**Background**

Carton packers still stack pallets by hand at the end of many lines. They need a palletizing station: a collaborative robot arm with a suction gripper on a lifting column, with its controls on board. It stands between two pallets and fills one while the other is changed. It sells as a mid-priced machine, about 300 a year.

**Goals**

- Payload 20 kg, gripper included, at a reach of 1800 mm.
- Stack cartons to 2.2 m above the floor on 1200 x 800 mm pallets, one on each side, long side along the station.
- Handle closed cartons from 300 x 200 to 600 x 400 mm, six a minute.
- Raise the arm by at least 600 mm. Lowered, the arm's mounting face is no higher than 1.05 m.
- If mains or air fails, the arm stays up and the carton is not dropped at once.

**Constraints**

- Fit a floor space of 1500 x 900 mm, cabling and the moving arm aside; weigh under 350 kg. The floor is concrete and may be drilled.
- Supply: 230 V single phase, 16 A, and compressed air at 6 bar through 8 mm tube.
- People work beside it without a fence. Contact follows ISO/TS 15066. No gap may close below 100 mm on a hand in free running (ISO 13854). The site can provide an area scanner.
- Dusty packing hall; the arm is to be IP54.
- Tool face to ISO 9409-1-50-4-M6.
- The arm must also fit customers' own pedestals: four M12 on a 210 mm circle, with two 8 mm dowels.
- A joint that fails must be exchangeable on site.

---

**What the pallets ask of the arm**

With pallets 450 mm from the middle, the smallest carton in the far corner has its centre at (450, 1150), 1235 mm from the column. Links of 870 and 762 mm and a 168 mm wrist offset give the 1800 mm reach. The cups hang 295 mm below the wrist's level axis. To lift the cups 100 mm clear of a 2.2 m stack, that axis must reach 2595 mm.

With the column down, the shoulder axis is at 1158 mm, and the two links then reach only 774 mm outward. The corner needs 1046 mm. With the column up, at 1858 mm, they reach 1456 mm.

**Low when down, high when up**

One moving stage is the simplest column. With 600 mm of travel, 293 mm of overlap and 60 mm for the drive, its outer tube is 953 mm long. On a 150 mm base, under a 20 mm top plate, the arm would stand at 1123 mm, over the limit. Two moving stages of 350 mm each give 700 mm of travel and a mounting face from 948 to 1648 mm.

The stages are 6063 extrusions, 183, 146 and 129 mm square. Each moving stage runs on sixteen acetal pads, and a set screw behind each pad's steel gib takes up the play. I estimate 100 MPa at the middle stage's mouth and 130 MPa at a hole for the adjusting key, against a yield strength of 170. That is with 740 N·m from J2 and 750 from J1. At their peaks of 1,000 the hole would see at least 130 x 1,000 / 750 = 173, so the controller must cap the two together or the wall must grow; fatigue at the hole is still to be worked out.

**Screws that hold by themselves**

Ball screws would run better, but they run down when a brake fails. Two Tr20x4 screws have a lead angle of 4°, so they lock themselves at a friction of 0.07 or more. A belt links the turning nut on the standing lower screw with the turning upper screw, so both stages move alike.

The servo gives 11.5 N·m at the belt. At 39 % efficiency that is 2π x 11.5 x 0.39 / 0.004 = 7,000 N for both screws together. Weight asks about 2,150 N. With the payload at full reach, dry pads may add 4,600 N. The margin is thin, so pads and nuts are greased every 500 hours. At 4000 rpm through 7:1, the arm rises at 76 mm/s; the lift works between layers, not for every carton.

**Six joints in three sizes**

All joints share one layout: strain-wave reducer with crossed roller bearing, frameless motor, brake, two encoders and drive board round a hollow axis. The unit slides into its housing as a cartridge, so a failed joint is exchanged on site.

- **J1, J2:** size 45, 160:1. The motor gives 6 N·m x 160 x 0.78 = 750 N·m, with a 1,000 peak, at 110°/s. The payload alone asks 20 x 9.81 x 1.8 = 353 N·m of J2; with the links I estimate 740. The brake holds 8 x 160 = 1,280.
- **J3:** size 32, 120:1, rated 281 N·m, peak 459, at 150°/s. Full reach asks about 330, pallet work about 250. The brake holds 540.
- **J4 to J6:** size 20, 100:1, rated 52 N·m, peak 107, at 180°/s. J4's worst load is about 62. The brake holds 120.

A size 45 at the elbow would cure J3's overload, but its 172 mm ring does not fit the 154 mm housing. A larger elbow would load J2, which has 10 N·m left. The overload at full stretch stays open until you have answered the question at the end.

**Housings that twist**

J2's torque twists the branch of J1's housing, which is an open channel under its cover. With about 330 mm of wall left round the section, 10 mm thick, the stress is 3 x 740,000 / (330 x 10²) = 67 MPa. A 5 mm wall would see 270, too much for cast A356. At J2's peak the 10 mm wall sees 91, so its fatigue life has to be calculated. The elbow has 5 mm and the wrists 4; the twist there, from J1 swinging a bent arm and from J4 and J5 on the housings beyond them, isn't worked out yet and may ask for thicker walls.

Links join by a spigot, a dowel and radial screws under a rubber band. The forearm's root carries nearly all of the elbow's moment, so its socket is 25 mm deep, bonded, and held by twelve M6.

**Holding a short carton**

The gripper has 21 bellows cups, three by seven. At -60 kPa they lift about 1,000 N. A 300 mm carton covers fifteen, so about 710 N against 300 N at one and a half g. A 0.8 mm restrictor in each cup's fitting keeps the open ones from spoiling the vacuum. The gripper weighs about 4 kg, which leaves some 16 kg for the carton.

The air valve is open without current. If the supply fails, a 2 l receiver should run the ejector for about 3 s, and a non-return valve then holds the vacuum as long as every cup is covered. A short carton leaves six open and would then fall, so each cup's fitting has a valve that only a carton's touch opens. A carton of 330 to 372 mm, gripped in the middle, would open the outer valves without sealing their cups, so the controller grips it 30 mm off centre.

**Wires inside, air outside**

Power, CAN and brake line run from board to board through the hollow axes. They turn at a radius of about 12 mm behind the wrists, where an 8 mm air tube would kink. Air therefore runs in a 32 mm hose outside, sliding in holders on both links. The price is travel: the controller limits J1 to -180/+125°, J4 to -60/+110°, J5 to ±20° and J6 to ±180°. It also keeps the arm off the station in every pose and at every height. An energy chain links column and cabinet.

**Cabinet and base**

A 3 kW supply feeds a 48 V bus; the controller keeps the drives' sum under 62 A. Most of the control gear hangs on one plate behind a lockable door.

The base is a welded frame of 50 mm tube under a 12 mm deck. With feet 308 mm from the middle, 300 kg resist 300 x 9.81 x 0.308 = 900 N·m. The arm may ask 1,600, so four M12 anchors pass through the hollow feet.

**Making 300 a year**

Housings, link tubes and foot are sand cast in A356 and machined at their seats and holes; this volume would not repay die-casting tools. Covers are moulded in ABS, because their double curve and screw wells suit a mould. Flanges and shafts are turned, the column's drive and nut plates milled, cabinet sheets laser cut and most of them bent. Reducers, motors, brakes, bearings, lead screws, servo and control gear are bought.

**Building and service**

The base comes first, then the column from its drive plate outward, control gear, cabinet shell and lid. The arm is built from the foot outward, with cartridges assembled beforehand. Wires pass the bores with bare contacts and then click into their plugs. The lift belt is changed through a hatch; for other column repairs the whole column is exchanged.

**Check against the brief**

- **Payload and reach:** 1800 mm met, but with 20 kg there only for short times. At full stretch J2 holds 740 of its 750 N·m, so it accelerates on its peak torque. J3 exceeds its reducer's rating, and J4 does so at its worst angle; both stay under their peaks. If short times are not enough, J3 and J4 need larger reducers, and J2 a stronger drive to carry them.
- **Stack height, pallets:** met by reach; paths to be tested.
- **Cartons:** at -60 kPa the smallest is held with 2.4 times the force needed. Six a minute is to be tested; a 90° swing takes 0.8 s plus ramps.
- **Lift:** travel and height met, 700 mm from 948 mm, but the whole of it runs freely only with the scanner's field clear; with someone in it, the upper 700 - (230 - 26) = 496 mm do. With dry pads and the payload at full reach it needs 6,750 of its 7,000 N, so that case is to be tested.
- **Failure of mains or air:** brakes and screws hold the arm, and the touch valves shut the cups that a short carton leaves open. Carton holding time to be tested.
- **Floor space:** met, about 1361 x 810 mm with rear fittings and sensors. **Mass:** about 300 kg, met as an estimate.
- **Supply:** 3,240 W of output is about 15.3 A at 92 % efficiency; close, to be tested. Air enters through 8 mm tube as asked; how much of the 6 bar reaches the ejector, which is rated at 6, must be worked out.
- **Hand gap:** missed at the elbow, where the links fold past each other 220 - 77 - 52 = 91 mm apart, and less beside the forearm's root, and at the shoulder, where the hose clamp on an upper arm swung straight down passes the foot at 280 - 82 - 122.5 = 75.5 mm. The forearm's root must grow by 34 mm along J3's axis (220 + 34 - 77 - 77 = 100) and the branch of J1's housing by 35 mm, since the upper arm's socket ring, 92 mm in radius, comes nearer the foot than the clamp does (280 + 35 - 92 - 122.5 = 100.5); J2's load has to be worked out again. The shoulder also passes 210 - 92 - 52 = 66 mm over the plug in the foot's side, which reaches so far out that a hanging upper arm would strike it. The foot must be 35 mm taller; the controller keeps a lowered upper arm away from the plug. These three changes also shift where a lowered arm would strike the cabinet, so the controller's limits for every pose and height on the station have to be worked out with them. The model has none of the three yet, and since they protect people, it can't be released without them. The wrist misses too: the housing beyond J4 folds past the forearm's end 168 - 52 - 52 = 64 mm away. Before release the branch of J5's housing must grow by 36 mm, which isn't in the model either and shifts the controller's limits too, and the gaps round J5 and J6 must be worked out. At the lift, the gap is kept by control: the sensor switches at 230 mm over the cabinet. Above the middle stage 151 mm are then left under the top plate, and 151 - 41 = 110 under the chain bracket's edge. With 8 mm to stop, shared by the two stages, that leaves 110 - 8/2 = 106; switching at 120 mm would leave 55 before the stop. The lowest position leaves 26 mm under the chain bracket. Below 230 mm the lift moves only with the scanner's field clear, or at 10 mm/s with the enabling switch held.
- **Contact forces:** missed at full speed, else to be tested. There are no joint torque sensors, so contact must be read from motor currents. 20 kg swung at 110°/s and 1235 mm carry 56 J; ISO/TS 15066 allows a few. Near people the scanner slows the arm to a speed found by test, which may cost the six a minute.
- **IP54:** lip seals, V-rings and foam strips are there; to be tested. The cabinet's fan and vents still need a dust filter.
- **Tool face, foot pattern, joint exchange:** met, with four M6 on 50 mm, four M12 and two 8 mm dowels on 210 mm, and a cartridge in each joint.
- **Cost:** not costed, so a middling price isn't shown; the parts have to be priced first.

Is 20 kg at 1800 mm for short times enough for you?

design.py (build123d, millimetres) builds the pieces and their assembly, and ends with product, the parts list, where each made piece names the folder of its shop programs. Its other words: bodies: what moves as one, the first standing still; joins: how the copies of a body hold; joints: a tree, each at 0 in the pose drawn; stops: copies that meet at the end of a range; couples: gears, screws, belts and cables; cables: drawn only; order: each copy with the way it comes from, and how far; show: about six seconds of the product at work; stands: false if it is held, hung or bolted down; mounted: what a wall, door or bench holds; slings: cloth or cord fast to two bodies; yearly: how many are made in a year; spec: the ratings, loads, sizes and flows of such a product; drives: what moves each axis; tools: tool points with their payload. Part 1 of 6:

FILE: design.py
"""Carton palletizing station: a 20 kg, 1800 mm collaborative arm on a three-stage lifting column, with cabinet, base and suction gripper."""

from collections import defaultdict
from dataclasses import dataclass, replace
from functools import cache
from math import cos, hypot, radians, sin, tan
from types import SimpleNamespace

from build123d import *


# ---------------------------------------------------------------- axes and pose
UPPER_ARM, FOREARM = 870, 762
SWING, UPPER_ARM_RISE, FOREARM_DROP, GRIPPER_YAW = 6.5, 52, 26.5, 5
STAGE_STROKE, STAGE_RAISED = 350, 220  # each of the two moving stages
PAYLOAD_KG = 20  # carton and gripper

# ---------------------------------------------------------------- fits and standard threads
LEAD_IN, EDGE_BREAK = 0.5, 0.3  # the latter on cut edges that a hand meets
SLIP, SPIGOT_SLIP = 0.04, 0.1  # off a turned pilot, and off the spigot between two links
TIGHT, FIRM = 0.02, 0.05  # on the shaft of a press fit, and of one that carries torque
BOND = 0.2  # on the diameter of a bonded seat
HEAD_SUNK = 0.3
PITCH = {2.5: 0.45, 3: 0.5, 4: 0.7, 5: 0.8, 6: 1, 8: 1.25, 10: 1.5, 12: 1.75, 24: 3}
CLEARANCE = {2.5: 2.9, 3: 3.4, 4: 4.5, 5: 5.5, 6: 6.6, 8: 9, 10: 11, 12: 13.5}
CAP_HEAD = {2.5: 4.5, 3: 5.5, 4: 7, 5: 8.5, 6: 10, 8: 13, 10: 16, 12: 18}  # ISO 4762
HEX_KEY = {2.5: 2, 3: 2.5, 4: 3, 5: 4, 6: 5, 8: 6, 10: 8, 12: 10}
CLINCH = {3: (4.2, 6.3, 1.5), 4: (5.4, 7.9, 2), 5: (6.4, 8.7, 2)}  # self-clinching nuts: shank, body, height
SUNK_HEAD = 2.24  # ISO 10642, times the thread
G1_8, G1_4 = (9.7, 0.907), (13.2, 1.337)  # ISO 228 pipe threads: diameter, pitch


# ---------------------------------------------------------------- joints, in three sizes
@dataclass(frozen=True)
class Kit:
    """Bearings, brake, encoders and boards, which joints of neighbouring sizes share"""

    name: str
    tube_d: float  # wire tube, 1 mm wall
    shaft_bore: float
    nose_d: float  # the shaft's pilot in the wave generator
    collar_d: float
    collar_t: float
    collar_pcd: float
    collar_screw: float
    front_bearing: tuple  # number, bore, outside
    rear_bearing: tuple
    tube_bearing: tuple
    seal: tuple  # outside, width
    tube_seal_w: float
    circlip: tuple  # a spiral ring without lugs in a DIN 471 groove, behind the rear bearing: groove, outside, thickness
    rotor_seat: float
    brake_seat: float
    brake_flats: float
    encoder_seat: float
    brake_d: float
    brake_t: float
    brake_pcd: float
    brake_screw: tuple
    encoder_d: float
    cap_pcd: float
    cap_room: float  # from the carrier to the read head
    cap_screw: float  # length
    board_d: float
    board_hole: float
    plug: tuple  # of the bus, on its socket: wide, deep, high
    motor_plug: tuple
    plug_radii: tuple  # of the mouths of the bore's, the motor's and the branch's plug
    bus_rows: tuple  # pins of each pole of the bus, behind the mouth
    bus_pitch: float
    pin_hole: float
    pin_pitch: float  # of the motor's three poles
    wire_d: float
    lead_d: float


ARM_KIT = Kit(name="Arm", tube_d=22, shaft_bore=25, nose_d=32, collar_d=63, collar_t=4, collar_pcd=54, collar_screw=4,
              front_bearing=("6808", 40, 52), rear_bearing=("6807", 35, 47), tube_bearing=("6705", 25, 32), seal=(50, 5), tube_seal_w=5, circlip=(33, 39.5, 1.5),
              rotor_seat=37, brake_seat=33, brake_flats=31, encoder_seat=30, brake_d=78, brake_t=18, brake_pcd=70, brake_screw=(4, 25), encoder_d=54,
              cap_pcd=88, cap_room=27, cap_screw=35, board_d=98, board_hole=28, plug=(24, 27, 12), motor_plug=(30, 22, 11), plug_radii=(18.6, 40.6, 57),
              bus_rows=(16, 21), bus_pitch=14, pin_hole=3, pin_pitch=9, wire_d=4.2, lead_d=3.6)
WRIST_KIT = Kit(name="Wrist", tube_d=14, shaft_bore=15, nose_d=20, collar_d=39, collar_t=3, collar_pcd=33, collar_screw=2.5,
                front_bearing=("6805", 25, 37), rear_bearing=("6804", 20, 32), tube_bearing=("6703", 17, 23), seal=(32, 4), tube_seal_w=3, circlip=(19, 22.8, 1.2),
                rotor_seat=22, brake_seat=19, brake_flats=17.6, encoder_seat=17, brake_d=48, brake_t=14, brake_pcd=42, brake_screw=(2.5, 20), encoder_d=34,
                cap_pcd=56, cap_room=22, cap_screw=30, board_d=66, board_hole=18, plug=(16, 17, 7), motor_plug=(14, 16, 5.5), plug_radii=(12.2, 28.2, 37.5),
                bus_rows=(11,), bus_pitch=10, pin_hole=1.7, pin_pitch=3.5, wire_d=2.8, lead_d=1.6)


@dataclass(frozen=True)
class Size:
    """A joint. Depths run from the housing's front face toward the cover."""

    name: str
    kit: Kit
    radius: float  # of barrel, ball and branch
    barrel: float  # front face to the crossing of the axes
    branch: float  # crossing to the spigot's shoulder
    wall: float  # under the cover the branch is an open channel, whose wall alone bears the twist
    blend: float  # between barrel and branch
    cover_seat: float  # height of the cover's seat over the branch's axis
    cover_reach: float  # of the cover's arched edge along the branch
    cover_arc: float
    cover_screws: tuple  # x, y; each has its mirror image
    ring_h: float  # the output flange as seen outside
    socket_d: float
    socket_depth: float
    spigot_bore: float
    ring_screws: tuple  # count, thread, length
    dowel_d: float
    reducer: int  # catalogue size, drawn with the flange and hole circles of a unit built to order
    ratio: int
    reducer_d: float
    reducer_pcd: float
    reducer_screws: tuple
    spline_d: float
    race_d: float
    race_end: float
    spline_end: float
    cup_d: float
    teeth_w: float
    output_pcd: float
    output_screws: tuple
    collar: float  # length of the motor carrier's, which lies in the housing's seat
    carrier_pcd: float
    carrier_screws: tuple
    carrier_d: float
    stator_d: float
    stator_bore: float
    iron_start: float
    iron_len: float
    coil: float
    rotor_rim: float  # magnets and their yoke
    brake: str

    @property
    def offset(self):
        return self.barrel + self.ring_h + self.branch

    @property
    def collar_end(self):
        return self.spline_end + FLANGE_T + self.collar

    @property
    def front_bearing_at(self):
        return self.spline_end - PILOT + self.kit.collar_t + round(self.kit.collar_screw + 1.4)

    @property
    def hub_end(self):
        return self.front_bearing_at + BEARING_W + SPRING_H + SHOULDER_T + self.kit.seal[1]

    @property
    def carrier_end(self):
        return self.iron_start + self.iron_len + self.coil + 1 + CARRIER_FLOOR

    @property
    def read_head_at(self):
        return self.carrier_end + self.kit.cap_room

    @property
    def cap_end(self):
        return self.carrier_end + cap_top(self.kit)

    @property
    def board_at(self):
        return self.cap_end + BOARD_SPACER[2]


SHOULDER = Size(name="Shoulder", kit=ARM_KIT, radius=92, barrel=112, branch=136, wall=10, blend=14,
                cover_seat=28, cover_reach=124, cover_arc=128, cover_screws=((-54, 29), (-10, 70), (48, 70), (102, 33)),
                ring_h=32, socket_d=168, socket_depth=20, spigot_bore=150, ring_screws=(16, 6, 16), dowel_d=4,
                reducer=45, ratio=160, reducer_d=172, reducer_pcd=160, reducer_screws=(12, 6, 30), spline_d=148, race_d=130, race_end=22, spline_end=60,
                cup_d=113, teeth_w=18, output_pcd=100, output_screws=(8, 10, 20), collar=19, carrier_pcd=137, carrier_screws=(6, 4, 30), carrier_d=126,
                stator_d=120, stator_bore=86, iron_start=83, iron_len=34, coil=7, rotor_rim=7, brake="Arm")
ELBOW = Size(name="Elbow", kit=ARM_KIT, radius=77, barrel=112, branch=102, wall=5, blend=14,
             cover_seat=22, cover_reach=92, cover_arc=110, cover_screws=((-54, 32), (-12, 62), (38, 52)),
             ring_h=30, socket_d=140, socket_depth=19, spigot_bore=122, ring_screws=(10, 5, 16), dowel_d=4,
             reducer=32, ratio=120, reducer_d=142, reducer_pcd=130, reducer_screws=(12, 5, 20), spline_d=118, race_d=96, race_end=17, spline_end=50,
             cup_d=80, teeth_w=14, output_pcd=70, output_screws=(8, 8, 20), collar=19, carrier_pcd=109, carrier_screws=(6, 4, 30), carrier_d=101,
             stator_d=96, stator_bore=70, iron_start=73, iron_len=30, coil=6, rotor_rim=5.5, brake="Elbow")
WRIST = Size(name="Wrist", kit=WRIST_KIT, radius=52, barrel=90, branch=54, wall=4, blend=1.8,
             cover_seat=10, cover_reach=44, cover_arc=80, cover_screws=((-26, 32), (18, 38)),
             ring_h=24, socket_d=92, socket_depth=15, spigot_bore=77, ring_screws=(8, 4, 12), dowel_d=3,
             reducer=20, ratio=100, reducer_d=92, reducer_pcd=85, reducer_screws=(12, 3, 16), spline_d=78, race_d=62, race_end=12, spline_end=35,
             cup_d=50, teeth_w=9, output_pcd=46, output_screws=(8, 5, 12), collar=11, carrier_pcd=71, carrier_screws=(6, 3, 20), carrier_d=65,
             stator_d=60, stator_bore=44, iron_start=55, iron_len=18, coil=4, rotor_rim=4, brake="Wrist")
# The forearm's root has the wrists' outside, and carries nearly all of the elbow's moment.
ROOT_RING = replace(WRIST, name="Root", ring_h=28, socket_d=90, socket_depth=25, spigot_bore=74, ring_screws=(12, 6, 16), dowel_d=4)

SEAM, PILOT = 2, 2  # the turning gap, and the depth of every pilot in a joint
BAND_T, BAND_MARGIN = 1, 2
BEARING_W, SPRING_H, SHOULDER_T = 7, 1, 2
FLANGE_T, CARRIER_FLOOR, AIR_GAP = 3, 8, 0.6
BOARD_T, SHORT_STANDOFF, STANDOFF_STUD, STANDOFF_AF = 1.6, 8, 5, 5.5
BOARD_ANGLE, BRAKE_ANGLE = 90, 30
BRAKE_RIM = (2, 1.5)  # on the motor carrier, round the rear bearing; it centres the brake: wide, high
NOSE_LEN, CIRCLIP_LAND, DISC_FLOAT = 3, 4, 0.3  # on the rotor shaft
CAP_FLOOR, CAP_SUNK, LEAD_SLOT, TUBE_BEARING_W = 5, 6.1, 8, 4  # of the rear cap
HEAD_SCREW, BOARD_SCREW, BOARD_SPACER = (2.5, 6), (3, 12), (3.2, 6, 4)
GAP_PAD_T, GAP_PAD_ARC = 4, 140  # under the drive board's bridges
DOWEL_LEN, DOWEL_OUT = 10, 4
COVER_T, COVER_GAP, COVER_DRAFT = 3, 1, 0.75
COVER_SCREW, COVER_PAD, WELL_D, BOSS_D = (3, 10), 4, 6.2, 9.6
GATE, GATE_PAD = (5, 1.5), (16, 10, 0.6)  # of a cover, on the outer edge of its arch: wide, deep; the pad inside, on which the seal passes it: wide, long, thick
LUG_W, LUG_H, CAST_STOCK = 11, 10, 2.5
SEAL_SQUEEZE, STRETCH = 0.4, 0.3  # bands, V-rings and rubber bushes are drawn as fitted, a little into their seats
PLUG_ANGLE = {"branch": 0, "bore": 55, "motor": 180, "brake": 250, "encoder": 290}
SIGNAL_PLUG, FUSE = (8, 6, 4), (11, 4, 9)  # wide, deep, high; ISO 8820-3 miniature blade fuse

# ---------------------------------------------------------------- links
ROOT_BARREL, ROOT_BRANCH, ROOT_BLEND = 78, 108, 8
TUBE_WALL, TUBE_LAND, TUBE_SCREWS = 4, 40, (8, 4, 10)  # wall and screws
ADAPTER_WALL = 6
# Each tube end: the joint size of its socket, its outside, and the neck between socket ring and tube.
TUBE_ENDS = {"Shoulder": (SHOULDER, 154, 12), "Elbow": (ELBOW, 128, 7), "Root": (ROOT_RING, 104, 2), "Wrist": (WRIST, 90, 6)}
UPPER_TUBE = UPPER_ARM - sum(s.branch + s.ring_h + neck for s, _, neck in (TUBE_ENDS["Shoulder"], TUBE_ENDS["Elbow"]))
FOREARM_TUBE = FOREARM - ROOT_BRANCH - WRIST.branch - sum(s.ring_h + neck for s, _, neck in (TUBE_ENDS["Root"], TUBE_ENDS["Wrist"]))
FOOT_D, FOOT_FLANGE, FOOT_H, SKIRT_D, FOOT_BORE = 245, 15, 66, 226, 168
FOOT_PCD, SCALLOP_D, FOOT_DOWEL, FOOT_WASHER = 210, 28, 8, (13, 24, 2.5)
INLET_Z, INLET_SEAT, INLET_SEAT_D, INLET_THREAD = 38, 97, 32, (25, 1.5)
FOOT_EARTH_Z, FOOT_EARTH_SEAT = 34, 104  # a sunk screw in the skirt, for an earth strap
TOOL_H, TOOL_FLOOR = 36, 16
TOOL_FACE_D, TOOL_FACE_H, TOOL_PCD, TOOL_RECESS, TOOL_RECESS_DEPTH, TOOL_DOWEL = 63, 6, 50, 31.5, 6, 6  # ISO 9409-1-50-4-M6
TOOL_BOARD_D, TOOL_BOARD_PCD, TOOL_SOCKET_Z, TOOL_SOCKET_SEAT, GUIDE_BUTTON_Z = 68, 58, -10, 50, -15

# ---------------------------------------------------------------- hose and gripper
HOSE_D, HOSE_OFF, HOLDER_D, HOLDER_W, HOLDER_FOOT = 32, 63, 52, 32, 29
LINER_T, LINER_W, CLAMP_T, CLAMP_W, EAR = 3, 32, 1.5, 18, 14
ADAPTER_H, ADAPTER_D, ADAPTER_FOOT_D, ADAPTER_FOOT_T, ADAPTER_TOP_T, ADAPTER_PCD = 36, 96, 126, 7, 7, 112
BLIND_M6 = 10.5  # the threads in the tool flange and over the vacuum chamber don't go through
BAR_W, BAR_H, BAR_LEN = 130, 50, 382
BAR_WALL, BAR_SIDE, BAR_RIB, BAR_LAND = 3, 5, (16, 7), (30, 16)  # ribs for the pipe threads: wide, thick; lands for the adapter: from the middle, thick
BAR_GROOVES, GROOVE_W, GROOVE_DEPTH = (10, -12), 6, 2.5
CAP_T, CAP_CORNER, CAP_SCREWS = 8, 7, (115, 35)
GASKET_T, GASKET_FITTED = 1, 0.8
CUP_GRID, CUP_PITCH, CUP_D, CUP_H, NIPPLE_H = (3, 7), (44, 55), 42, 48, 11
EJECTOR_AT, EJECTOR_SIZE, SWITCH_AT = (-38, -120), (38, 90, 42), (0, -160)
RESTRICTOR = (0.8, 2)  # in each nipple: an open cup passes 6 l/min, so that a short carton is still held
CUFF_D, CUFF_LEN, HOSE_END, HOSE_TILT = 42, 32, 115, 45  # the hose ends so far past its last holder, and slopes so
# A stay behind the last joint carries that holder, so that the hose stands still while the gripper turns. The three wrist housings are alike
STAY_SEAT_Y, STAY_SEAT_Z, STAY_SCREWS_Z, STAY_HOLDER, STAY_T = 50, (-80, -36), (-68, -48), (-48, -6), 4  # the holder: x, z in the housing
TUBE_CLIP_AT, TUBE_CLIP = (-42, 85), (12, 14, 1.6)  # on the gripper, for the air tube and the release valve's lead: bore, its reach from the screw, thickness

# ---------------------------------------------------------------- base and cabinet
DECK_Z, DECK_T, DECK_X, DECK_W, DECK_BEVEL = 130, 12, (-662, 642), 800, 0.5
RAIL, RAIL_WALL, RAIL_R, CROSS_RAILS = 50, 3, 6, (-135, 135)  # wall and cross rails
FEET_X, FEET_Y, FOOT_HOLE, BUSH_D, BUSH_H = (-548, 528), 308, 38, 55, 52
LEVELLER_D, LEVELLER_BORE, LEVELLER_TOP, BUSH_WELL = 24, 15, 110, (32, 14)  # the hollow stem of a foot, which passes the anchor's 14 mm drill; the room for the anchor's nut: across, deep
ANCHOR, KEY_HOLE = (12, 128), 30  # an anchor down through each foot (thread, height over the floor), and the way to the lower lead screw's bolt
PALLET_SENSOR_X, PALLET_SENSOR_D, DECK_CABLE_HOLE = 340, 18, (340, -90, 24)
FRONT_X, REAR_X, CABINET_W, TOP_Z = -122, 647, 426, 857
SLOPE_X, SLOPE_LEN, SLOPE = 440, 302, 37
SKIN_T, SKIN_R, SKIN_FLANGE, WRAP_R = 2, 8, 42, 6
SKIN_SCREWS_X, SKIN_SCREWS_Y, FRONT_RETURN = (-70, 110, 290, 430), 183, 28
TOP_X, TOP_W, TOP_T, TOP_SCREWS_X = (-100, 466), 400, 4, (-70, 170, 410)
DOOR_X, DOOR_Z, DOOR_CUT, DOOR_CORNER, DOOR_GAP = (-11, 540), (203, 635), 100, 20, 2
FRAME_LAP, FRAME_W = 8, 30
HINGES_X, HINGE_PIVOT = (90, 440), (-203, 180)  # concealed
LATCH_AT, LATCH_SIZE, LATCH_OFFSET = (205, 589), (86, 31, 5), 26  # the spindle; the case, and its middle from the spindle
LEVER, LEVER_SEAT = (48, 20, 3.4), 1.5  # the fold-out lever, and the floor of its recess
LOCK_X, LOCK_D, LOCK_BOSS, LOCK_BOLT = 55, 12, (16, 16), (6, 10, 1.6)  # the key's cylinder; its boss behind the door: across, deep; its bolt: wide, reach, thick
LATCH_THREAD, LATCH_BARREL, CAM_REACH, CAM_T, CAM_PLAY = (20, 1.5), 10, 45, 3, 0.3
LAMPS, LAMP_D, LAMP_H = ((320, -130), (312, 130)), 54, (27, 31, 30)
STOP_AT, BUTTONS, PANEL_HOLE = (410, 125), ((405, -30), (405, -90), (405, -150)), 22.5
FRONT_SOCKET = (-130, 765)  # y, z
# The status light shines through three slanted windows in the door's side; the last runs on as a bar.
LIGHT_Z, LIGHT_X, LIGHT_PITCH, LIGHT_W, LIGHT_SLANT, LIGHT_BAR = (691, 741), -95, 41, 27, 58, (567, 17)  # bar: its end, its height
LIGHT_LAP, LIGHT_T = 6, 6  # of the lit panel behind them
PENDANT_AT, MAIN_SWITCH_AT, MAIN_SWITCH, MAIN_SWITCH_SCREWS = (-140, 590), (-60, 590), (48, 56), 36  # y, z on the rear; the switch: across, deep
SELECTOR_AT, RELEASE_AT = (0, 590), (42, 590)  # y, z on the rear: the switch that chooses an axis, and the button that frees it
SERVICE_UNIT, SERVICE_SCREWS = (150, 44, 44), (-85, -10)  # of the air, outside the rear: long, high, deep; its screws from its outlet
SCREEN_AT, SCREEN, SCREEN_BEZEL, SCREEN_T = 112, (248, 163, 30), 16, 3  # down the slope from the brow; the case
FAN_AT, FAN, FAN_SCREWS = (-60, 480), 120, 105  # y, z on the rear
MAINS_AT, AIR_AT, EARTH_AT, VENTS = (-105, 200), (125, 230), (-105, 260), (15, 94, 4, 7, 330)  # vents: count, length, width, pitch, height
PANEL_EARTH, DOOR_EARTH, TOP_EARTH, STUD_FLANGE, EARTH_WASHER = (595, 425), (495, 250), (350, 30), 0.8, (6.4, 11, 0.7)
PANEL_X, PANEL_TOP, PANEL_T, PANEL_FOOT, PANEL_SCREWS_X = (175, 620), 700, 3, 50, (300, 450, 595)  # mounting plate
# Control gear on the mounting plate: middle x, middle z, width, height, depth
GEAR = {"Controller": (380, 320, 160, 220, 120), "Bus supply": (515, 330, 64, 278, 178), "Lift drive": (585, 290, 46, 160, 110),
        "Braking resistor": (472, 480, 60, 265, 30), "Braking chopper": (560, 560, 60, 100, 66), "Air receiver": (360, 420, 80, 480, 86), "Rescue unit": (200, -125, 70, 120, 76)}
GEAR_EAR, GEAR_BEHIND, GEAR_ON_DECK = 14, ("Braking resistor", "Braking chopper", "Air receiver"), "Rescue unit"  # that one has x and y, and is reached through the door
DIN_X, DIN_Z = (268, 616), 590
DIN_GEAR = {"Breaker": (301, 36, 85, 70), "Logic supply": (349, 55, 90, 100), "Safety relay": (402, 45, 99, 112), "Contactor": (450, 45, 78, 88),
            "Precharge relay": (533, 23, 85, 70), "Arm breaker": (556, 18, 85, 70), "Lift breaker": (576, 18, 85, 70)}

# ---------------------------------------------------------------- column
OUTER_W, MIDDLE_W, INNER_W = 183, 146, 129
# With 740 N m of weight and J1's 750 N m on the pads, the middle stage's wall bears 100 MPa at its mouth and 130 at a key hole, of 170; in an ordinary swing, 50 and 65.
OUTER_WALL, MIDDLE_WALL, INNER_WALL = 8, 6.5, 5
OUTER_BEVEL, MIDDLE_BEVEL, INNER_BEVEL, INNER_CORNER = 4, 8, 14, 30
INNER_RIB, PARTITION = (19, 9), (9, 12)  # thicker wall behind the pads: from the middle, thick; the web that keeps the servo's cable from the screws
OUTER_PORT, MIDDLE_PORT, INNER_PORT = 83, 63.5, 50.5  # corner screws from the axis
RING_DOWELS, RING_DOWEL_LEN, RING_DOWEL_SEAT = {8: (8.5, 10), 10: (10.5, 12)}, 8, 4.5  # round two corner screws of each plate: bore, outside
RING_DOWEL_PLAY = 0.2  # in the stages, for the scatter of their drill jigs; the dowels are tight in the plates
SOLE, SOLE_T, SOLE_SCREWS = (200, 250), 20, ((-75, -25, 25, 75), 109)
OUTER_LEN, MIDDLE_LEN, INNER_LEN = 703, 665, 668
DRIVE_PLATE_T, NUT_PLATE_T, TOP_PLATE_T, BELT_ROOM, NUT_ROOM = 20, 15, 20, 40, 35
# Each moving stage runs on sixteen pads beside its corners. A pad lies on a steel gib, which a set screw in the stage pushes out until no play is left
PAD, PAD_CORNER, PAD_LEAD_IN, PAD_PEGS, PEG_D, PEG_LEN = (22, 44, 2), 5, 0.6, 26, 8, 12
GIB_T, GIB_POCKET, ADJUSTER, KEY_WAY = 6, 6.5, (10, 10), 6
PAD_SPOTS = {"middle": (53, (40, 268)), "inner": (36, (27, 240))}  # from the face's middle, and from the stage's foot
WIPER_T, WIPER_FITTED, WIPER_FRAME_T, WIPER_GAP = 1, 0.8, 3, 1  # on the middle stage's mouth; the frame's gap to the inner stage
HATCH, HATCH_Z, HATCH_SCREWS, HATCH_COVER = (92, 46), 32, (106, 36), (118, 58, 2)  # way to the belt, below the pads' track
SERVO_AT, LOWER_SCREW_AT, UPPER_SCREW_AT = (-24, 0), (33, -27), (33, 27)
SERVO_W, SERVO_PILOT, SERVO_PCD, SERVO_SHAFT, SERVO_LEN = 60, 50, 70, 14, 250
SERVO_FLOAT = 0.8  # each way, to tension the belt
LEAD_D, LEAD, NUT_D, NUT_FLANGE_D, NUT_PCD, NUT_LEN, STOP_D = 20, 4, 30, 56, 42, 80, 28
CATCH_LEN, CATCH_DOG, NUT_BOSS = 15, (6, 3), 16  # the steel catch nut on each bronze one; its two dogs: wide, long; the upper nut's length under its flange
GREASE_Z, GREASE_WAY, NIPPLE = 15, 9, (6, 4)  # the nuts' nipples over the drive plate with the lift down, the holes that reach them; a nipple: across, long
SCREW_FLOAT, END_PLAY = 1, 0.1  # the upper nut and the lower screw's foot float sideways, so that the pads alone guide the stages
NUT_FLAT, SHOULDER_SCREW = 19, (6, 10, 5, 9.5)  # ISO 7379: shoulder, its length, thread, its length
STUB_D, STUB_DOWEL, STUB_DOWEL_PCD = 14, (6, 10), 26  # two dowels keep the lower screw from turning
NUT_BEARING, SCREW_BEARING = (30, 47, 13), (15, 35, 16)
KEEPER, KEEPER_WASHER = (4, 10), (4.3, 12, 1.6)  # screws and DIN 7349 washers that hold the two bearings in
CIRCLIP = (28.6, 35.6, 1.5)  # DIN 471 for the turning nut
END_SCREW, END_THREAD, END_WASHER = (5, 12), 12.5, (5.5, 18, 2)  # on each keyed pulley
SOLE_WASHER, SOLE_SUNK = (8.4, 24, 2), 11  # under the lower lead screw
KEY, KEY_SEAT = (5, 16), 4  # DIN 6885: width, length; its seat from the shaft's axis
PULLEY_D, PULLEY_W, BELT_W, BELT_T, PULLEY_DROP = 43.4, 20, 15, 2.2, 27  # 28 teeth, 5MGT
END_SENSOR_THREAD, END_SENSOR_GAP, END_SENSOR_EARLY = (12, 1), 1, 5
HAND_GAP = 230  # between chain bracket and cabinet top, where the zone sensor switches; the lift then stops with 106 between bracket and middle stage, and ISO 13854 asks 100 for a hand
GLAND_Y, GLAND_DROP, PARTITION_HOLE, COILS = (21, -14), 17, 12, ((9, 28), (6, 18))  # the servo's two coiled cords, one inside the other: across, radius of the coil
CHAIN_X, CHAIN_W, CHAIN_H, CHAIN_R, CHAIN_PITCH, CHAIN_LOOP_Z = 226, 80, 35, 60, 47, 500
CHAIN_SCREWS, CHAIN_END, CHAIN_EAR = 36, 20, (5, 10)  # the ears on its two end pieces: out, high
BRACKET_X, BRACKET_Y, BRACKET_DROP, BRACKET_T, BRACKET_SCREWS = (76, 266), 85, 41, 3, (100, 22)
VALVE_AT, HOSE_GLAND_AT, HOSE_GLAND_H, BRACKET_CABLE_HOLES = (158, -16), (168, 240), 78, ((227, 6), (216, -14))  # the gland stands back, clear of the shoulder's sweep
TONGUE = (80, 22, 10)  # of the bracket, under the hose's gland: wide, past the gland's middle, corner
BRACKET_HOLE_D, BRACKET_SLOT = 16, (108, 25, 27, 7)  # slot in the upright leg: x, below the top, length, width

SOLE_TOP = DECK_Z + SOLE_T
DRIVE_PLATE_Z = SOLE_TOP + BELT_ROOM + STAGE_RAISED
MIDDLE_Z = DRIVE_PLATE_Z + DRIVE_PLATE_T
NUT_PLATE_Z = MIDDLE_Z + NUT_ROOM + STAGE_RAISED
INNER_Z = NUT_PLATE_Z + NUT_PLATE_T
COLUMN_TOP = INNER_Z + INNER_LEN
FOOT_Z = COLUMN_TOP + TOP_PLATE_T
PANEL_Y = CHAIN_R + CHAIN_H / 2
CHAIN_TOP = COLUMN_TOP - 6
WRAP_W = CABINET_W - 2 * (SKIN_R + SKIN_T)

# ================================================================ features
UP, DOWN = (Align.CENTER, Align.CENTER, Align.MIN), (Align.CENTER, Align.CENTER, Align.MAX)
FLIP = Rot(180, 0, 0)


def face_at(origin, normal, x_dir=None):
    return Location(Plane(origin, x_dir=x_dir, z_dir=normal))


def circle(pcd, count, z=0, start=0, down=False):
    """Places on a bolt circle, looking up or down."""
    return [Rot(0, 0, start + 360 * k / count) * Pos(pcd / 2, 0, z) * (FLIP if down else Location()) for k in range(count)]


def around(d, count, z):
    """Places that look out of a cylinder, half a pitch off the x axis."""
    return [Rot(0, 0, 360 * (k + 0.5) / count) * face_at((d / 2, 0, z), (1, 0, 0), (0, 0, 1)) for k in range(count)]


def spots(points, z=0, down=False):
    return [Pos(x, y, z) * (FLIP if down else Location()) for x, y in points]


def corners(x, y=None):
    return [(i * x, j * (x if y is None else y)) for i, j in ((1, 1), (-1, 1), (-1, -1), (1, -1))]


def chamfered(points):
    """A closed outline; a third number breaks that corner."""
    outline = []
    for before, corner, after in zip(points[-1:] + points[:-1], points, points[1:] + points[:1]):
        if len(corner) == 2:
            outline.append(corner)
            continue
        for other in (before, after):
            share = corner[2] / hypot(other[0] - corner[0], other[1] - corner[1])
            outline.append((corner[0] + (other[0] - corner[0]) * share, corner[1] + (other[1] - corner[1]) * share))
    return outline


def polygon(points, plane=Plane.XY):
    with BuildSketch(plane) as sketch:
        with BuildLine():
            Polyline(*points, close=True)
        make_face()
    return sketch.sketch


def rounded(points, plane=Plane.XY):
    with BuildSketch(plane) as sketch:
        with BuildLine():
            Polyline(*[p[:2] for p in points], close=True)
        make_face()
        for x, y, r in points:
            if r:
                fillet(sketch.vertices().sort_by_distance((x, y, 0))[0], r)
    return sketch.sketch


def turn(profile, mode=Mode.ADD):
    """Revolves a half section of (radius, z) points."""
    revolve(polygon(chamfered(profile), Plane.XZ), Axis.Z, mode=mode)


def ring(bore, outside, start, end):
    return [(bore / 2, start), (outside / 2, start), (outside / 2, end), (bore / 2, end)]


def rod(d, start, end, mode=Mode.ADD, at=(0, 0)):
    with Locations((*at, start)):
        Cylinder(d / 2, end - start, align=UP, mode=mode)


def block(x, y, z, mode=Mode.ADD):
    with Locations((min(x), min(y), min(z))):
        Box(abs(x[1] - x[0]), abs(y[1] - y[0]), abs(z[1] - z[0]), align=Align.MIN, mode=mode)


def hexagon(across_flats, start, end, mode=Mode.ADD):
    with BuildSketch(Plane.XY.offset(start)) as sketch:
        RegularPolygon(across_flats / 2, 6, major_radius=False)
    extrude(sketch.sketch, end - start, mode=mode)


@dataclass
class Holes:
    """A pattern of like holes. Each place lies on the face and looks out of it."""

    places: list
    d: float
    depth: float
    through: bool = True
    pitch: float = 0  # tapped
    reamed: bool = False
    counterbore: tuple = None  # diameter, depth
    countersink: float = 0
    clinch: int = 0  # the thread of a nut that is pressed in from behind

    @property
    def drill_d(self):
        return round((self.d - self.pitch) * 10) / 10 if self.pitch else self.d

    @property
    def drill_depth(self):
        return self.depth if self.through else self.depth + 2.5 * self.pitch + self.reamed


def tapped(places, thread, depth, through=False):
    d, pitch = thread if isinstance(thread, tuple) else (thread, PITCH[thread])
    return Holes(places, d, depth, through, pitch)


def clear(places, thread, depth, sunk=0):
    return Holes(places, CLEARANCE[thread], depth, counterbore=(CAP_HEAD[thread] + 2, sunk) if sunk else None)


def clinched(places, thread, depth):
    return Holes(places, CLINCH[thread][0], depth, clinch=thread)


def countersunk(places, thread, depth):
    return Holes(places, CLEARANCE[thread], depth, countersink=SUNK_HEAD * thread + 2 * HEAD_SUNK)


def drill(patterns, start=0.25):
    """Each cut starts a little over the face, which may be round."""
    for holes in patterns:
        steps = [(holes.d, holes.depth)]
        if not holes.through and (holes.pitch or holes.reamed):
            steps.append((holes.drill_d - 0.2 * holes.reamed, holes.drill_depth))
        if holes.counterbore:
            steps.append(holes.counterbore)
        with Locations(*[at * Pos(0, 0, start) for at in holes.places]):
            for d, depth in steps:
                Cylinder(d / 2, depth + start, align=DOWN, mode=Mode.SUBTRACT)
            if holes.countersink:
                Cone(1, holes.countersink / 2 + start, holes.countersink / 2 + start - 1, align=DOWN, mode=Mode.SUBTRACT)


def break_edges(part, thickness, size=EDGE_BREAK):
    """Where the cut faces of a sheet meet its two sides, but for the floors of the reliefs between flanges."""
    cut = part.faces().filter_by(lambda face: 2 * face.area / face.outer_wire().length < thickness)
    rim = [edge for face in cut for edge in face.edges()]
    chamfer([edge for face in cut if face.area > 2 * thickness ** 2 for edge in face.edges() if rim.count(edge) == 1], size)


def turned(profile, holes=()):
    with BuildPart() as part:
        turn(profile)
        drill(holes)
    return part.part


def threads(*patterns):
    """The tapped holes of a bought unit."""
    return [{"male": False, "d": holes.d, "pitch": holes.pitch, "from": at.position, "to": (at * Pos(0, 0, -holes.depth)).position} for holes in patterns for at in holes.places]


def stud(thread, start, end, male=True):
    d, pitch = thread if isinstance(thread, tuple) else (thread, PITCH[thread])
    return [{"male": male, "d": d, "pitch": pitch, "from": [0, 0, start], "to": [0, 0, end]}]


# ================================================================ standard parts
@cache
def make_cap_screw(d, length):
    head = CAP_HEAD[d] / 2
    with BuildPart() as part:
        turn([(0, -length), (d / 2, -length, min(0.12 * d, 0.6)), (d / 2, 0), (head, 0), (head, d, 0.08 * d), (0, d)])
        hexagon(HEX_KEY[d], 0.45 * d, d, Mode.SUBTRACT)
    return part.part


@cache
def make_sunk_screw(d, length):
    head = SUNK_HEAD * d / 2
    with BuildPart() as part:
        turn([(0, -length), (d / 2, -length, 0.1 * d), (d / 2, d / 2 - head), (head, 0), (0, 0)])
        hexagon(HEX_KEY[max(d - 1, 2.5)], -0.44 * d, 0, Mode.SUBTRACT)
    return part.part


def make_set_screw(d, length):
    with BuildPart() as part:
        turn([(0, -length), (d / 2, -length, 0.06 * d), (d / 2, 0), (0, 0)])
        hexagon(d / 2, -0.39 * d, 0, Mode.SUBTRACT)
    return part.part


def make_shoulder_screw(d, length, thread, thread_len):
    with BuildPart() as part:
        turn([(0, -length - thread_len), (thread / 2, -length - thread_len, 0.5), (thread / 2, -length), (d / 2, -length), (d / 2, 0), (CAP_HEAD[d] / 2, 0), (CAP_HEAD[d] / 2, 0.75 * d, 0.4), (0, 0.75 * d)])
        hexagon(d / 2, 0.35 * d, d, Mode.SUBTRACT)
    return part.part


@cache
def make_dowel(d, length):
    return turned([(0, 0), (d / 2, 0, 0.1 * d), (d / 2, length, 0.1 * d), (0, length)])


@cache
def make_nut(d, across_flats, height):
    with BuildPart() as part:
        hexagon(across_flats, 0, height)
        rod(d, 0, height, Mode.SUBTRACT)
    return part.part


@cache
def make_clinch_nut(d):
    shank, body, height = CLINCH[d]
    return turned([(d / 2, -0.9), (shank / 2, -0.9), (shank / 2, 0), (body / 2, 0), (body / 2, height), (d / 2, height)])


@cache
def make_standoff(height):
    with BuildPart() as part:
        hexagon(STANDOFF_AF, 0, height)
        rod(3, -STANDOFF_STUD, 0)
        rod(3, height - 6, height, Mode.SUBTRACT)
    return part.part


def race_split(bore, outside):
    return bore + 0.32 * (outside - bore)


def ball_track(r, width):
    return [(r, width / 2 - 1), (r - 0.5, width / 2), (r, width / 2 + 1)]


@cache
def make_inner_race(bore, outside, width=BEARING_W):
    r = race_split(bore, outside) / 2
    return turned([(bore / 2, 0), (r, 0), *ball_track(r, width), (r, width), (bore / 2, width)])


@cache
def make_outer_race(bore, outside, width=BEARING_W):
    """The outer ring with its balls and shields."""
    inner, land, outer = race_split(bore, outside) / 2 + 0.02, (bore + 0.68 * (outside - bore)) / 2, outside / 2
    return turned([(inner, 0.3), (land, 0.3), (land, 0), (outer, 0), (outer, width), (land, width), (land, width - 0.3), (inner, width - 0.3), *ball_track(inner, width)[::-1]])


# ================================================================ the interface between two links
# A spigot stands on z = 0 and points up into a socket; radial screws hold it, a dowel clocks it, a band hides the screws.
def ring_screw_places(s, d):
    return around(d, s.ring_screws[0], s.socket_depth / 2)


def dowel_place(s, z):
    return Pos((s.socket_d + s.spigot_bore) / 4, 0, z)


def spigot_len(s):
    return s.socket_depth - 0.5


def spigot_edge(s):
    """From the shoulder round the spigot to its bore."""
    outside = (s.socket_d - SPIGOT_SLIP) / 2
    return [(outside, 0), (outside, spigot_len(s), LEAD_IN), (s.spigot_bore / 2, spigot_len(s))]


def spigot_holes(s, frame=Location()):
    return [tapped([frame * at for at in ring_screw_places(s, s.socket_d)], s.ring_screws[1], (s.socket_d - s.spigot_bore) / 2 + 0.5, through=True),
            Holes([frame * dowel_place(s, spigot_len(s))], s.dowel_d - TIGHT, DOWEL_LEN - DOWEL_OUT, through=False, reamed=True)]


def band_span(s):
    return BAND_MARGIN, s.socket_depth - BAND_MARGIN


def socket_edge(s):
    """From the socket's floor round its mouth and past the band's groove."""
    start, end = band_span(s)
    return [(s.socket_d / 2, s.socket_depth), (s.socket_d / 2, 0, LEAD_IN), (s.radius, 0, LEAD_IN), (s.radius, start, EDGE_BREAK), (s.radius - BAND_T, start), (s.radius - BAND_T, end), (s.radius, end, EDGE_BREAK)]


def socket_screw_holes(s):
    return countersunk(ring_screw_places(s, 2 * (s.radius - BAND_T)), s.ring_screws[1], s.radius - BAND_T - s.socket_d / 2 + 0.5)


def band_profile(s):
    start, end = band_span(s)
    return ring(2 * (s.radius - BAND_T - STRETCH), 2 * s.radius + 0.4, start + 0.4, end - 0.4)


def band(s):
    return turned(band_profile(s))


# ================================================================ housings and covers
# The barrel lies along -z, the branch along +x; the cover closes the ball between them.
def branch_frame(s, reach=None):
    return face_at((reach or s.branch, 0, 0), (1, 0, 0), (0, 0, 1))


def core_frame(s):
    return Pos(0, 0, -s.barrel)


def bend(radius, barrel, branch, blend=0):
    """Barrel, ball and branch of one radius."""
    with BuildPart() as part:
        Sphere(radius, rotation=(90, 0, 0))
        Cylinder(radius, barrel, align=DOWN)
        with Locations(Plane.YZ):
            Cylinder(radius, branch, align=UP)
        if blend:
            fillet(part.edges().filter_by(GeomType.ELLIPSE), blend)
    return part.part


def cover_screw_spots(s):
    return [(x, side * y) for x, y in s.cover_screws for side in (1, -1)]


def cover_room(s, inset=0.0, draft=0.0):
    """All that lies over the cover's seat and behind its arched edge, which may lean back toward the seat."""
    r, height, lean = s.cover_arc - inset, s.radius - s.cover_seat, tan(radians(draft))
    with BuildPart() as part:
        with Locations(Pos(s.cover_reach - s.cover_arc, 0, s.cover_seat + inset) * Rot(0, 0, 180)):
            add(turned([(0, 0), (r - height * lean, 0), (r + 20 * lean, height + 20), (0, height + 20)]))
    return part.part


def housing_room(s, stock=0.0):
    """The cored inside, less the seat of reducer and motor, the spigot's rim and the lugs for the cover's screws."""
    inner, rim = s.radius - s.wall, s.spigot_bore / 2
    seat, seat_end = s.spline_d / 2 - stock, s.collar_end
    mouth = (s.reducer_d + 1) / 2 - stock
    with BuildPart() as part:
        add(bend(inner, s.barrel + 10, s.branch + s.socket_depth + 10))
        with Locations(core_frame(s)):
            rod(2 * mouth, -10, s.race_end)
            add(turned([(mouth, -11), (s.radius, -11), (s.radius, seat_end + (s.radius - s.spline_d / 2) * 0.4), (seat, seat_end - stock * 0.4), (seat, s.race_end - stock), (mouth, s.race_end - stock)]), mode=Mode.SUBTRACT)
        with Locations(branch_frame(s)):
            add(turned([(rim, -4), (s.radius, -4 - (s.radius - rim) / 2), (s.radius, s.socket_depth + 11), (rim, s.socket_depth + 11)]), mode=Mode.SUBTRACT)
        with BuildSketch(Plane.XY.offset(s.cover_seat - LUG_H)) as lugs:
            for x, y in cover_screw_spots(s):
                with Locations((x, y + (30 if y > 0 else -30))):
                    SlotCenterToCenter(60, LUG_W, rotation=90)
        extrude(lugs.sketch, LUG_H + CAST_STOCK, mode=Mode.SUBTRACT)
    return part.part


def reducer_screw_places(s, z):
    return circle(s.reducer_pcd, s.reducer_screws[0], z, start=15, down=True)


STAY = face_at((0, STAY_SEAT_Y, 0), (0, 1, 0), (1, 0, 0))


def stay_screw_places(z):
    return spots([(0, -level) for level in STAY_SCREWS_Z], z)


def housing_holes(s):
    _, thread, length = s.reducer_screws
    stay = [tapped([STAY * at for at in stay_screw_places(0)], 4, 7.5)] if s is WRIST else []
    return [tapped([core_frame(s) * at for at in reducer_screw_places(s, s.race_end)], thread, length - (s.race_end - thread) + 2 * PITCH[thread]),
            tapped(spots(cover_screw_spots(s), s.cover_seat), COVER_SCREW[0], 7),
            *spigot_holes(s, branch_frame(s)), *stay]


def spigot(s):
    return turned([(0, 0), *spigot_edge(s)[:2], (0, spigot_len(s))])


def housing(s):
    with BuildPart() as part:
        add(bend(s.radius, s.barrel, s.branch, s.blend))
        with Locations(branch_frame(s)):
            add(spigot(s))
        add(housing_room(s), mode=Mode.SUBTRACT)
        add(cover_room(s), mode=Mode.SUBTRACT)
        with Locations(core_frame(s) * Pos(0, 0, s.race_end)):
            Cone(s.spline_d / 2 + LEAD_IN, s.spline_d / 2, LEAD_IN, align=UP, mode=Mode.SUBTRACT)
        if s is WRIST:
            block((-s.radius, s.radius), (STAY_SEAT_Y, s.radius + 1), STAY_SEAT_Z, Mode.SUBTRACT)
        drill(housing_holes(s))
    return part.part


def hood(radius, length):
    """The ball and the branch, as the cover follows them."""
    with BuildPart() as part:
        with BuildSketch() as half:
            with BuildLine():
                CenterArc((0, 0), radius, 90, 90)
                Polyline((-radius, 0), (length, 0), (length, radius), (0, radius))
            make_face()
        revolve(half.sketch, Axis.X)
    return part.part


def cover_bosses(s):
    """Each boss grows toward the shell by its draft."""
    with BuildPart() as part:
        with Locations(*spots(cover_screw_spots(s), s.cover_seat)):
            Cone(BOSS_D / 2, BOSS_D / 2 + s.radius * tan(radians(COVER_DRAFT)), s.radius, align=UP)
        add(hood(s.radius - 1, s.branch), mode=Mode.INTERSECT)
    return part.part


def cover_wells(s):
    with BuildPart() as part:
        with Locations(*spots(cover_screw_spots(s), s.cover_seat + COVER_PAD)):
            Cone(WELL_D / 2, WELL_D / 2 + s.radius * tan(radians(COVER_DRAFT)), s.radius, align=UP)
            Cylinder(CLEARANCE[COVER_SCREW[0]] / 2, COVER_PAD, align=DOWN)
    return part.part


def cover_shell(s):
    with BuildPart() as part:
        add(hood(s.radius, s.branch))
        add(hood(s.radius - COVER_T, s.branch + 1), mode=Mode.SUBTRACT)
    return part.part


def crown(s, width, outer, inner):
    """A piece of the hood at the top of the cover's arch, between two depths under the skin."""
    with BuildPart() as part:
        add(hood(s.radius - outer, s.branch))
        add(hood(s.radius - inner, s.branch + 1), mode=Mode.SUBTRACT)
        block((s.cover_reach - GATE_PAD[1], s.cover_reach + 1), (-width / 2, width / 2), (0, s.radius + 1), Mode.INTERSECT)
    return part.part


def cover(s):
    with BuildPart() as part:
        add(cover_shell(s))
        add(crown(s, GATE_PAD[0], 1, COVER_T + GATE_PAD[2]))
        add(cover_room(s, COVER_GAP, COVER_DRAFT), mode=Mode.INTERSECT)
        add(cover_bosses(s))
        add(cover_wells(s), mode=Mode.SUBTRACT)
    return part.part


def make_cover_seal(s):
    """Foam strip on the cover's rim, drawn at its free thickness. It is laid round the gate, whose vestige stands free in the seam."""
    clear_of_gate = GATE[1] + 0.3
    with BuildPart() as part:
        add(hood(s.radius - 0.4, s.branch))
        add(hood(s.radius - COVER_T + 0.2, s.branch + 1), mode=Mode.SUBTRACT)
        add(crown(s, GATE_PAD[0] - 1, 1, COVER_T + GATE_PAD[2] - 0.1))
        add(crown(s, GATE[0] + 3, 0, clear_of_gate), mode=Mode.SUBTRACT)
        add(cover_room(s, -SEAL_SQUEEZE), mode=Mode.INTERSECT)
        add(cover_room(s, COVER_GAP, COVER_DRAFT), mode=Mode.SUBTRACT)
    return part.part


ROOT_SPIGOT = face_at((0, 0, -ROOT_BARREL), (0, 0, -1), (1, 0, 0))
ROOT_END = branch_frame(ROOT_RING, ROOT_BRANCH)


def root_body(wall=0.0):
    """A domed barrel whose branch narrows to the forearm; with a wall, its inside."""
    radius, end = ELBOW.radius - wall, ROOT_RING.radius - wall
    with BuildPart() as part:
        with BuildSketch(Plane.XZ) as barrel:
            with BuildLine():
                CenterArc((0, 0), radius, 0, 90)
                Polyline((0, radius), (0, 2 * wall - ROOT_BARREL), (radius, 2 * wall - ROOT_BARREL), (radius, 0))
            make_face()
        revolve(barrel.sketch, Axis.Z)
        with BuildSketch(Plane.XZ) as branch:
            with BuildLine():
                ThreePointArc((0, radius - 2), (ROOT_BRANCH / 2, radius - 7), (ROOT_BRANCH - wall, end + wall / 2))
                Polyline((ROOT_BRANCH - wall, end + wall / 2), (ROOT_BRANCH - wall, 0), (0, 0), (0, radius - 2))
            make_face()
        revolve(branch.sketch, Axis.X)
        if not wall:
            fillet(part.edges().filter_by(GeomType.BSPLINE), ROOT_BLEND)
    return part.part


def root_room():
    with BuildPart() as part:
        add(root_body(ELBOW.wall))
        for s, frame in ((ELBOW, ROOT_SPIGOT), (ROOT_RING, ROOT_END)):
            with Locations(frame * Pos(0, 0, -12)):
                Cylinder(s.spigot_bore / 2, s.socket_depth + 22, align=UP)
    return part.part


def root_holes():
    return spigot_holes(ELBOW, ROOT_SPIGOT) + spigot_holes(ROOT_RING, ROOT_END)

def make_forearm_root():
    with BuildPart() as part:
        add(root_body())
        for s, frame in ((ELBOW, ROOT_SPIGOT), (ROOT_RING, ROOT_END)):
            with Locations(frame):
                add(spigot(s))
        add(root_room(), mode=Mode.SUBTRACT)
        drill(root_holes())
    return part.part


# ================================================================ a joint's cartridge
# z = 0 is the housing's front face, and z runs inward.
RACE_FRONT = -SEAM - PILOT


def output_screw_places(s, z):
    return circle(s.output_pcd, s.output_screws[0], z, start=22.5, down=True)


def carrier_screw_places(s, z):
    return circle(s.carrier_pcd, s.carrier_screws[0], z)


def collar_screw_places(s, z):
    return circle(s.kit.collar_pcd, 4, z, start=45)


def brake_screw_places(kit, z):
    return circle(kit.brake_pcd, 3, z, start=BRAKE_ANGLE)


def cap_screw_circle(kit, z):
    return circle(kit.cap_pcd, 3, z, start=BRAKE_ANGLE)


def board_screw_places(kit, z):
    return circle(kit.cap_pcd, 3, z, start=BOARD_ANGLE)


def head_screw_places(kit, z):
    return circle(kit.brake_d - 7, 3, z, start=BOARD_ANGLE, down=True)


def roller_track(s, gap):
    r, middle, half = s.race_d / 2, s.race_end / 2, s.race_end / 4
    return [(r + gap, middle + half), (r + gap - half, middle), (r + gap, middle - half)]


def spline_register(s):
    """The step in which the circular spline's flange sits on the bearing's outer ring, from the outside inward."""
    face, r = s.race_end - s.reducer_screws[1], (s.race_d + s.spline_d) / 4
    return [(s.reducer_d / 2, face), (r, face), (r, s.race_end)]


def make_bearing_outer_ring(s):
    """Crossed roller bearing of the reducer: outer ring, mounting flange and rollers."""
    head = s.reducer_screws[1]
    return turned([(s.race_d / 2 + 0.03, 0), (s.spline_d / 2 - 0.5, 0), (s.spline_d / 2 - 0.5, head), (s.reducer_d / 2, head), *spline_register(s), (s.race_d / 2 + 0.03, s.race_end), *roller_track(s, 0.03)],
                  [clear(reducer_screw_places(s, head), head, s.race_end)])


def output_threads(s):
    _, thread, length = s.output_screws
    return tapped(output_screw_places(s, RACE_FRONT), thread, length - web_t(s) + 2 * PITCH[thread])


def hub_d(s):
    return 0.4 * s.cup_d + 4


def make_bearing_inner_ring(s):
    r = (s.race_d - SLIP) / 2
    return turned([(hub_d(s) / 2, RACE_FRONT), (r, RACE_FRONT, LEAD_IN), *roller_track(s, -SLIP / 2)[::-1], (r, s.race_end), (hub_d(s) / 2, s.race_end)], [output_threads(s)])


def make_flexspline(s):
    cup, bore, end = s.cup_d / 2, (s.kit.tube_d + BOND / 2) / 2, s.spline_end - PILOT - 0.5
    return turned([(bore, RACE_FRONT), (hub_d(s) / 2, RACE_FRONT), (hub_d(s) / 2, s.race_end), (cup + 0.6, s.race_end), (cup + 0.6, end - s.teeth_w), (cup + 1.2, end - s.teeth_w + 0.6),
                   (cup + 1.2, end), (cup, end), (cup, s.race_end + 1), (bore, s.race_end + 1)])


def spline_threads(s):
    _, thread, length = s.carrier_screws
    return tapped(carrier_screw_places(s, s.spline_end), thread, length - FLANGE_T - s.collar + 2 * PITCH[thread])


def make_circular_spline(s):
    """The reducer's twelve screws clamp its flange to the housing's shoulder, and carry the joint's torque; the six in its back hold only the motor."""
    outside, teeth, end, thread = (s.spline_d - SLIP) / 2, s.cup_d / 2 + 1.3, s.spline_end - PILOT, s.reducer_screws[1]
    return turned([(s.race_d / 2 + 1, s.race_end), *spline_register(s)[::-1], (s.reducer_d / 2, s.race_end), (outside, s.race_end), (outside, s.spline_end, LEAD_IN),
                   (s.cup_d / 2 + 5, s.spline_end), (s.cup_d / 2 + 5, end), (teeth, end), (teeth, end - s.teeth_w), (s.race_d / 2 + 1, end - s.teeth_w)],
                  [spline_threads(s), clear(reducer_screw_places(s, s.race_end - thread), thread, thread)])


def collar_screw(kit):
    return kit.collar_screw, 10 if kit.collar_screw > 3 else 8


def generator_threads(s):
    thread, length = collar_screw(s.kit)
    return tapped(collar_screw_places(s, s.spline_end - PILOT), thread, length - s.kit.collar_t + 2 * PITCH[thread])


def make_wave_generator(s):
    end = s.spline_end - PILOT
    return turned(ring(s.kit.nose_d, s.cup_d - 0.1, end - s.teeth_w, end), [generator_threads(s)])


def web_t(s):
    return s.ring_h + RACE_FRONT - s.socket_depth


def seal_seat_d(s):
    return s.reducer_d


def output_flange_profile(s):
    """z = 0 is the mouth of the socket, and the reducer lies above."""
    back, floor, bore = s.ring_h - SEAM, s.ring_h + RACE_FRONT, s.kit.tube_d / 2 - 1
    return [(bore, s.socket_depth, 0.3), *socket_edge(s), (s.radius, back, LEAD_IN), (seal_seat_d(s) / 2, back), (seal_seat_d(s) / 2, s.ring_h - 0.5, LEAD_IN),
            (s.race_d / 2, s.ring_h - 0.5, LEAD_IN), (s.race_d / 2, floor), (bore, floor)]


def output_flange_holes(s):
    return [clear([at * FLIP for at in output_screw_places(s, s.ring_h + RACE_FRONT)], s.output_screws[1], web_t(s)),
            Holes([dowel_place(s, s.ring_h - 0.5)], s.dowel_d + 0.1, s.ring_h - 0.5 - s.socket_depth), socket_screw_holes(s)]


def output_flange(s):
    return turned(output_flange_profile(s), output_flange_holes(s))


def make_v_ring(s):
    """A flat one, made to size. It grips the output flange, and its lip runs on the housing."""
    bore = seal_seat_d(s) / 2 - STRETCH
    return turned([(bore, -SEAM), (s.radius - 0.8, -SEAM), (s.radius - 0.8, 0.3), (s.radius - 2, 0.3), (s.radius - 2.6, -0.5), (bore, -0.5)])


def rotor_shaft_seats(s):
    """Diameter, from and to of the two bearing seats, which are ground to k5."""
    return [(s.kit.front_bearing[1] + TIGHT / 2, s.front_bearing_at, s.iron_start), (s.kit.rear_bearing[1] + TIGHT / 2, s.carrier_end - BEARING_W, s.carrier_end + CIRCLIP_LAND)]


def circlip_groove(s):
    """Radius, from and to."""
    return s.kit.circlip[0] / 2, s.carrier_end, s.carrier_end + s.kit.circlip[2] + 0.1


def rotor_shaft_profile(s):
    kit, collar = s.kit, s.spline_end - PILOT
    front, rear = (d / 2 for d, _, _ in rotor_shaft_seats(s))
    nose, shoulder, rotor, brake, encoder = (kit.nose_d - SLIP) / 2, kit.front_bearing[1] / 2 + 1.5, (kit.rotor_seat - BOND / 2) / 2, (kit.brake_seat - SLIP) / 2, (kit.encoder_seat - SLIP) / 2
    land_end, (groove, _, groove_end) = s.carrier_end + CIRCLIP_LAND, circlip_groove(s)
    brake_end, end = s.carrier_end + kit.brake_t + 0.5, s.read_head_at - 4
    return [(kit.shaft_bore / 2, collar - NOSE_LEN), (nose, collar - NOSE_LEN, LEAD_IN), (nose, collar), (kit.collar_d / 2, collar), (kit.collar_d / 2, collar + kit.collar_t),
            (shoulder, collar + kit.collar_t), (shoulder, s.front_bearing_at), (front, s.front_bearing_at), (front, s.iron_start, LEAD_IN), (rotor, s.iron_start),
            (rotor, s.carrier_end - BEARING_W, 0.3), (rear, s.carrier_end - BEARING_W), (rear, s.carrier_end), (groove, s.carrier_end), (groove, groove_end), (rear, groove_end),
            (rear, land_end, 0.3), (brake, land_end), (brake, brake_end, 0.3), (encoder, brake_end), (encoder, end, 0.3), (kit.shaft_bore / 2, end)]


def rotor_shaft_holes(s):
    return [clear([at * FLIP for at in collar_screw_places(s, s.spline_end - PILOT)], s.kit.collar_screw, s.kit.collar_t)]


def rotor_shaft(s):
    with BuildPart() as part:
        turn(rotor_shaft_profile(s))
        for side in (1, -1):  # two flats drive the brake disc
            block((-20, 20), (side * (s.kit.brake_flats - SLIP) / 2, side * 20), (s.carrier_end + CIRCLIP_LAND, s.read_head_at), Mode.SUBTRACT)
        drill(rotor_shaft_holes(s))
    return part.part
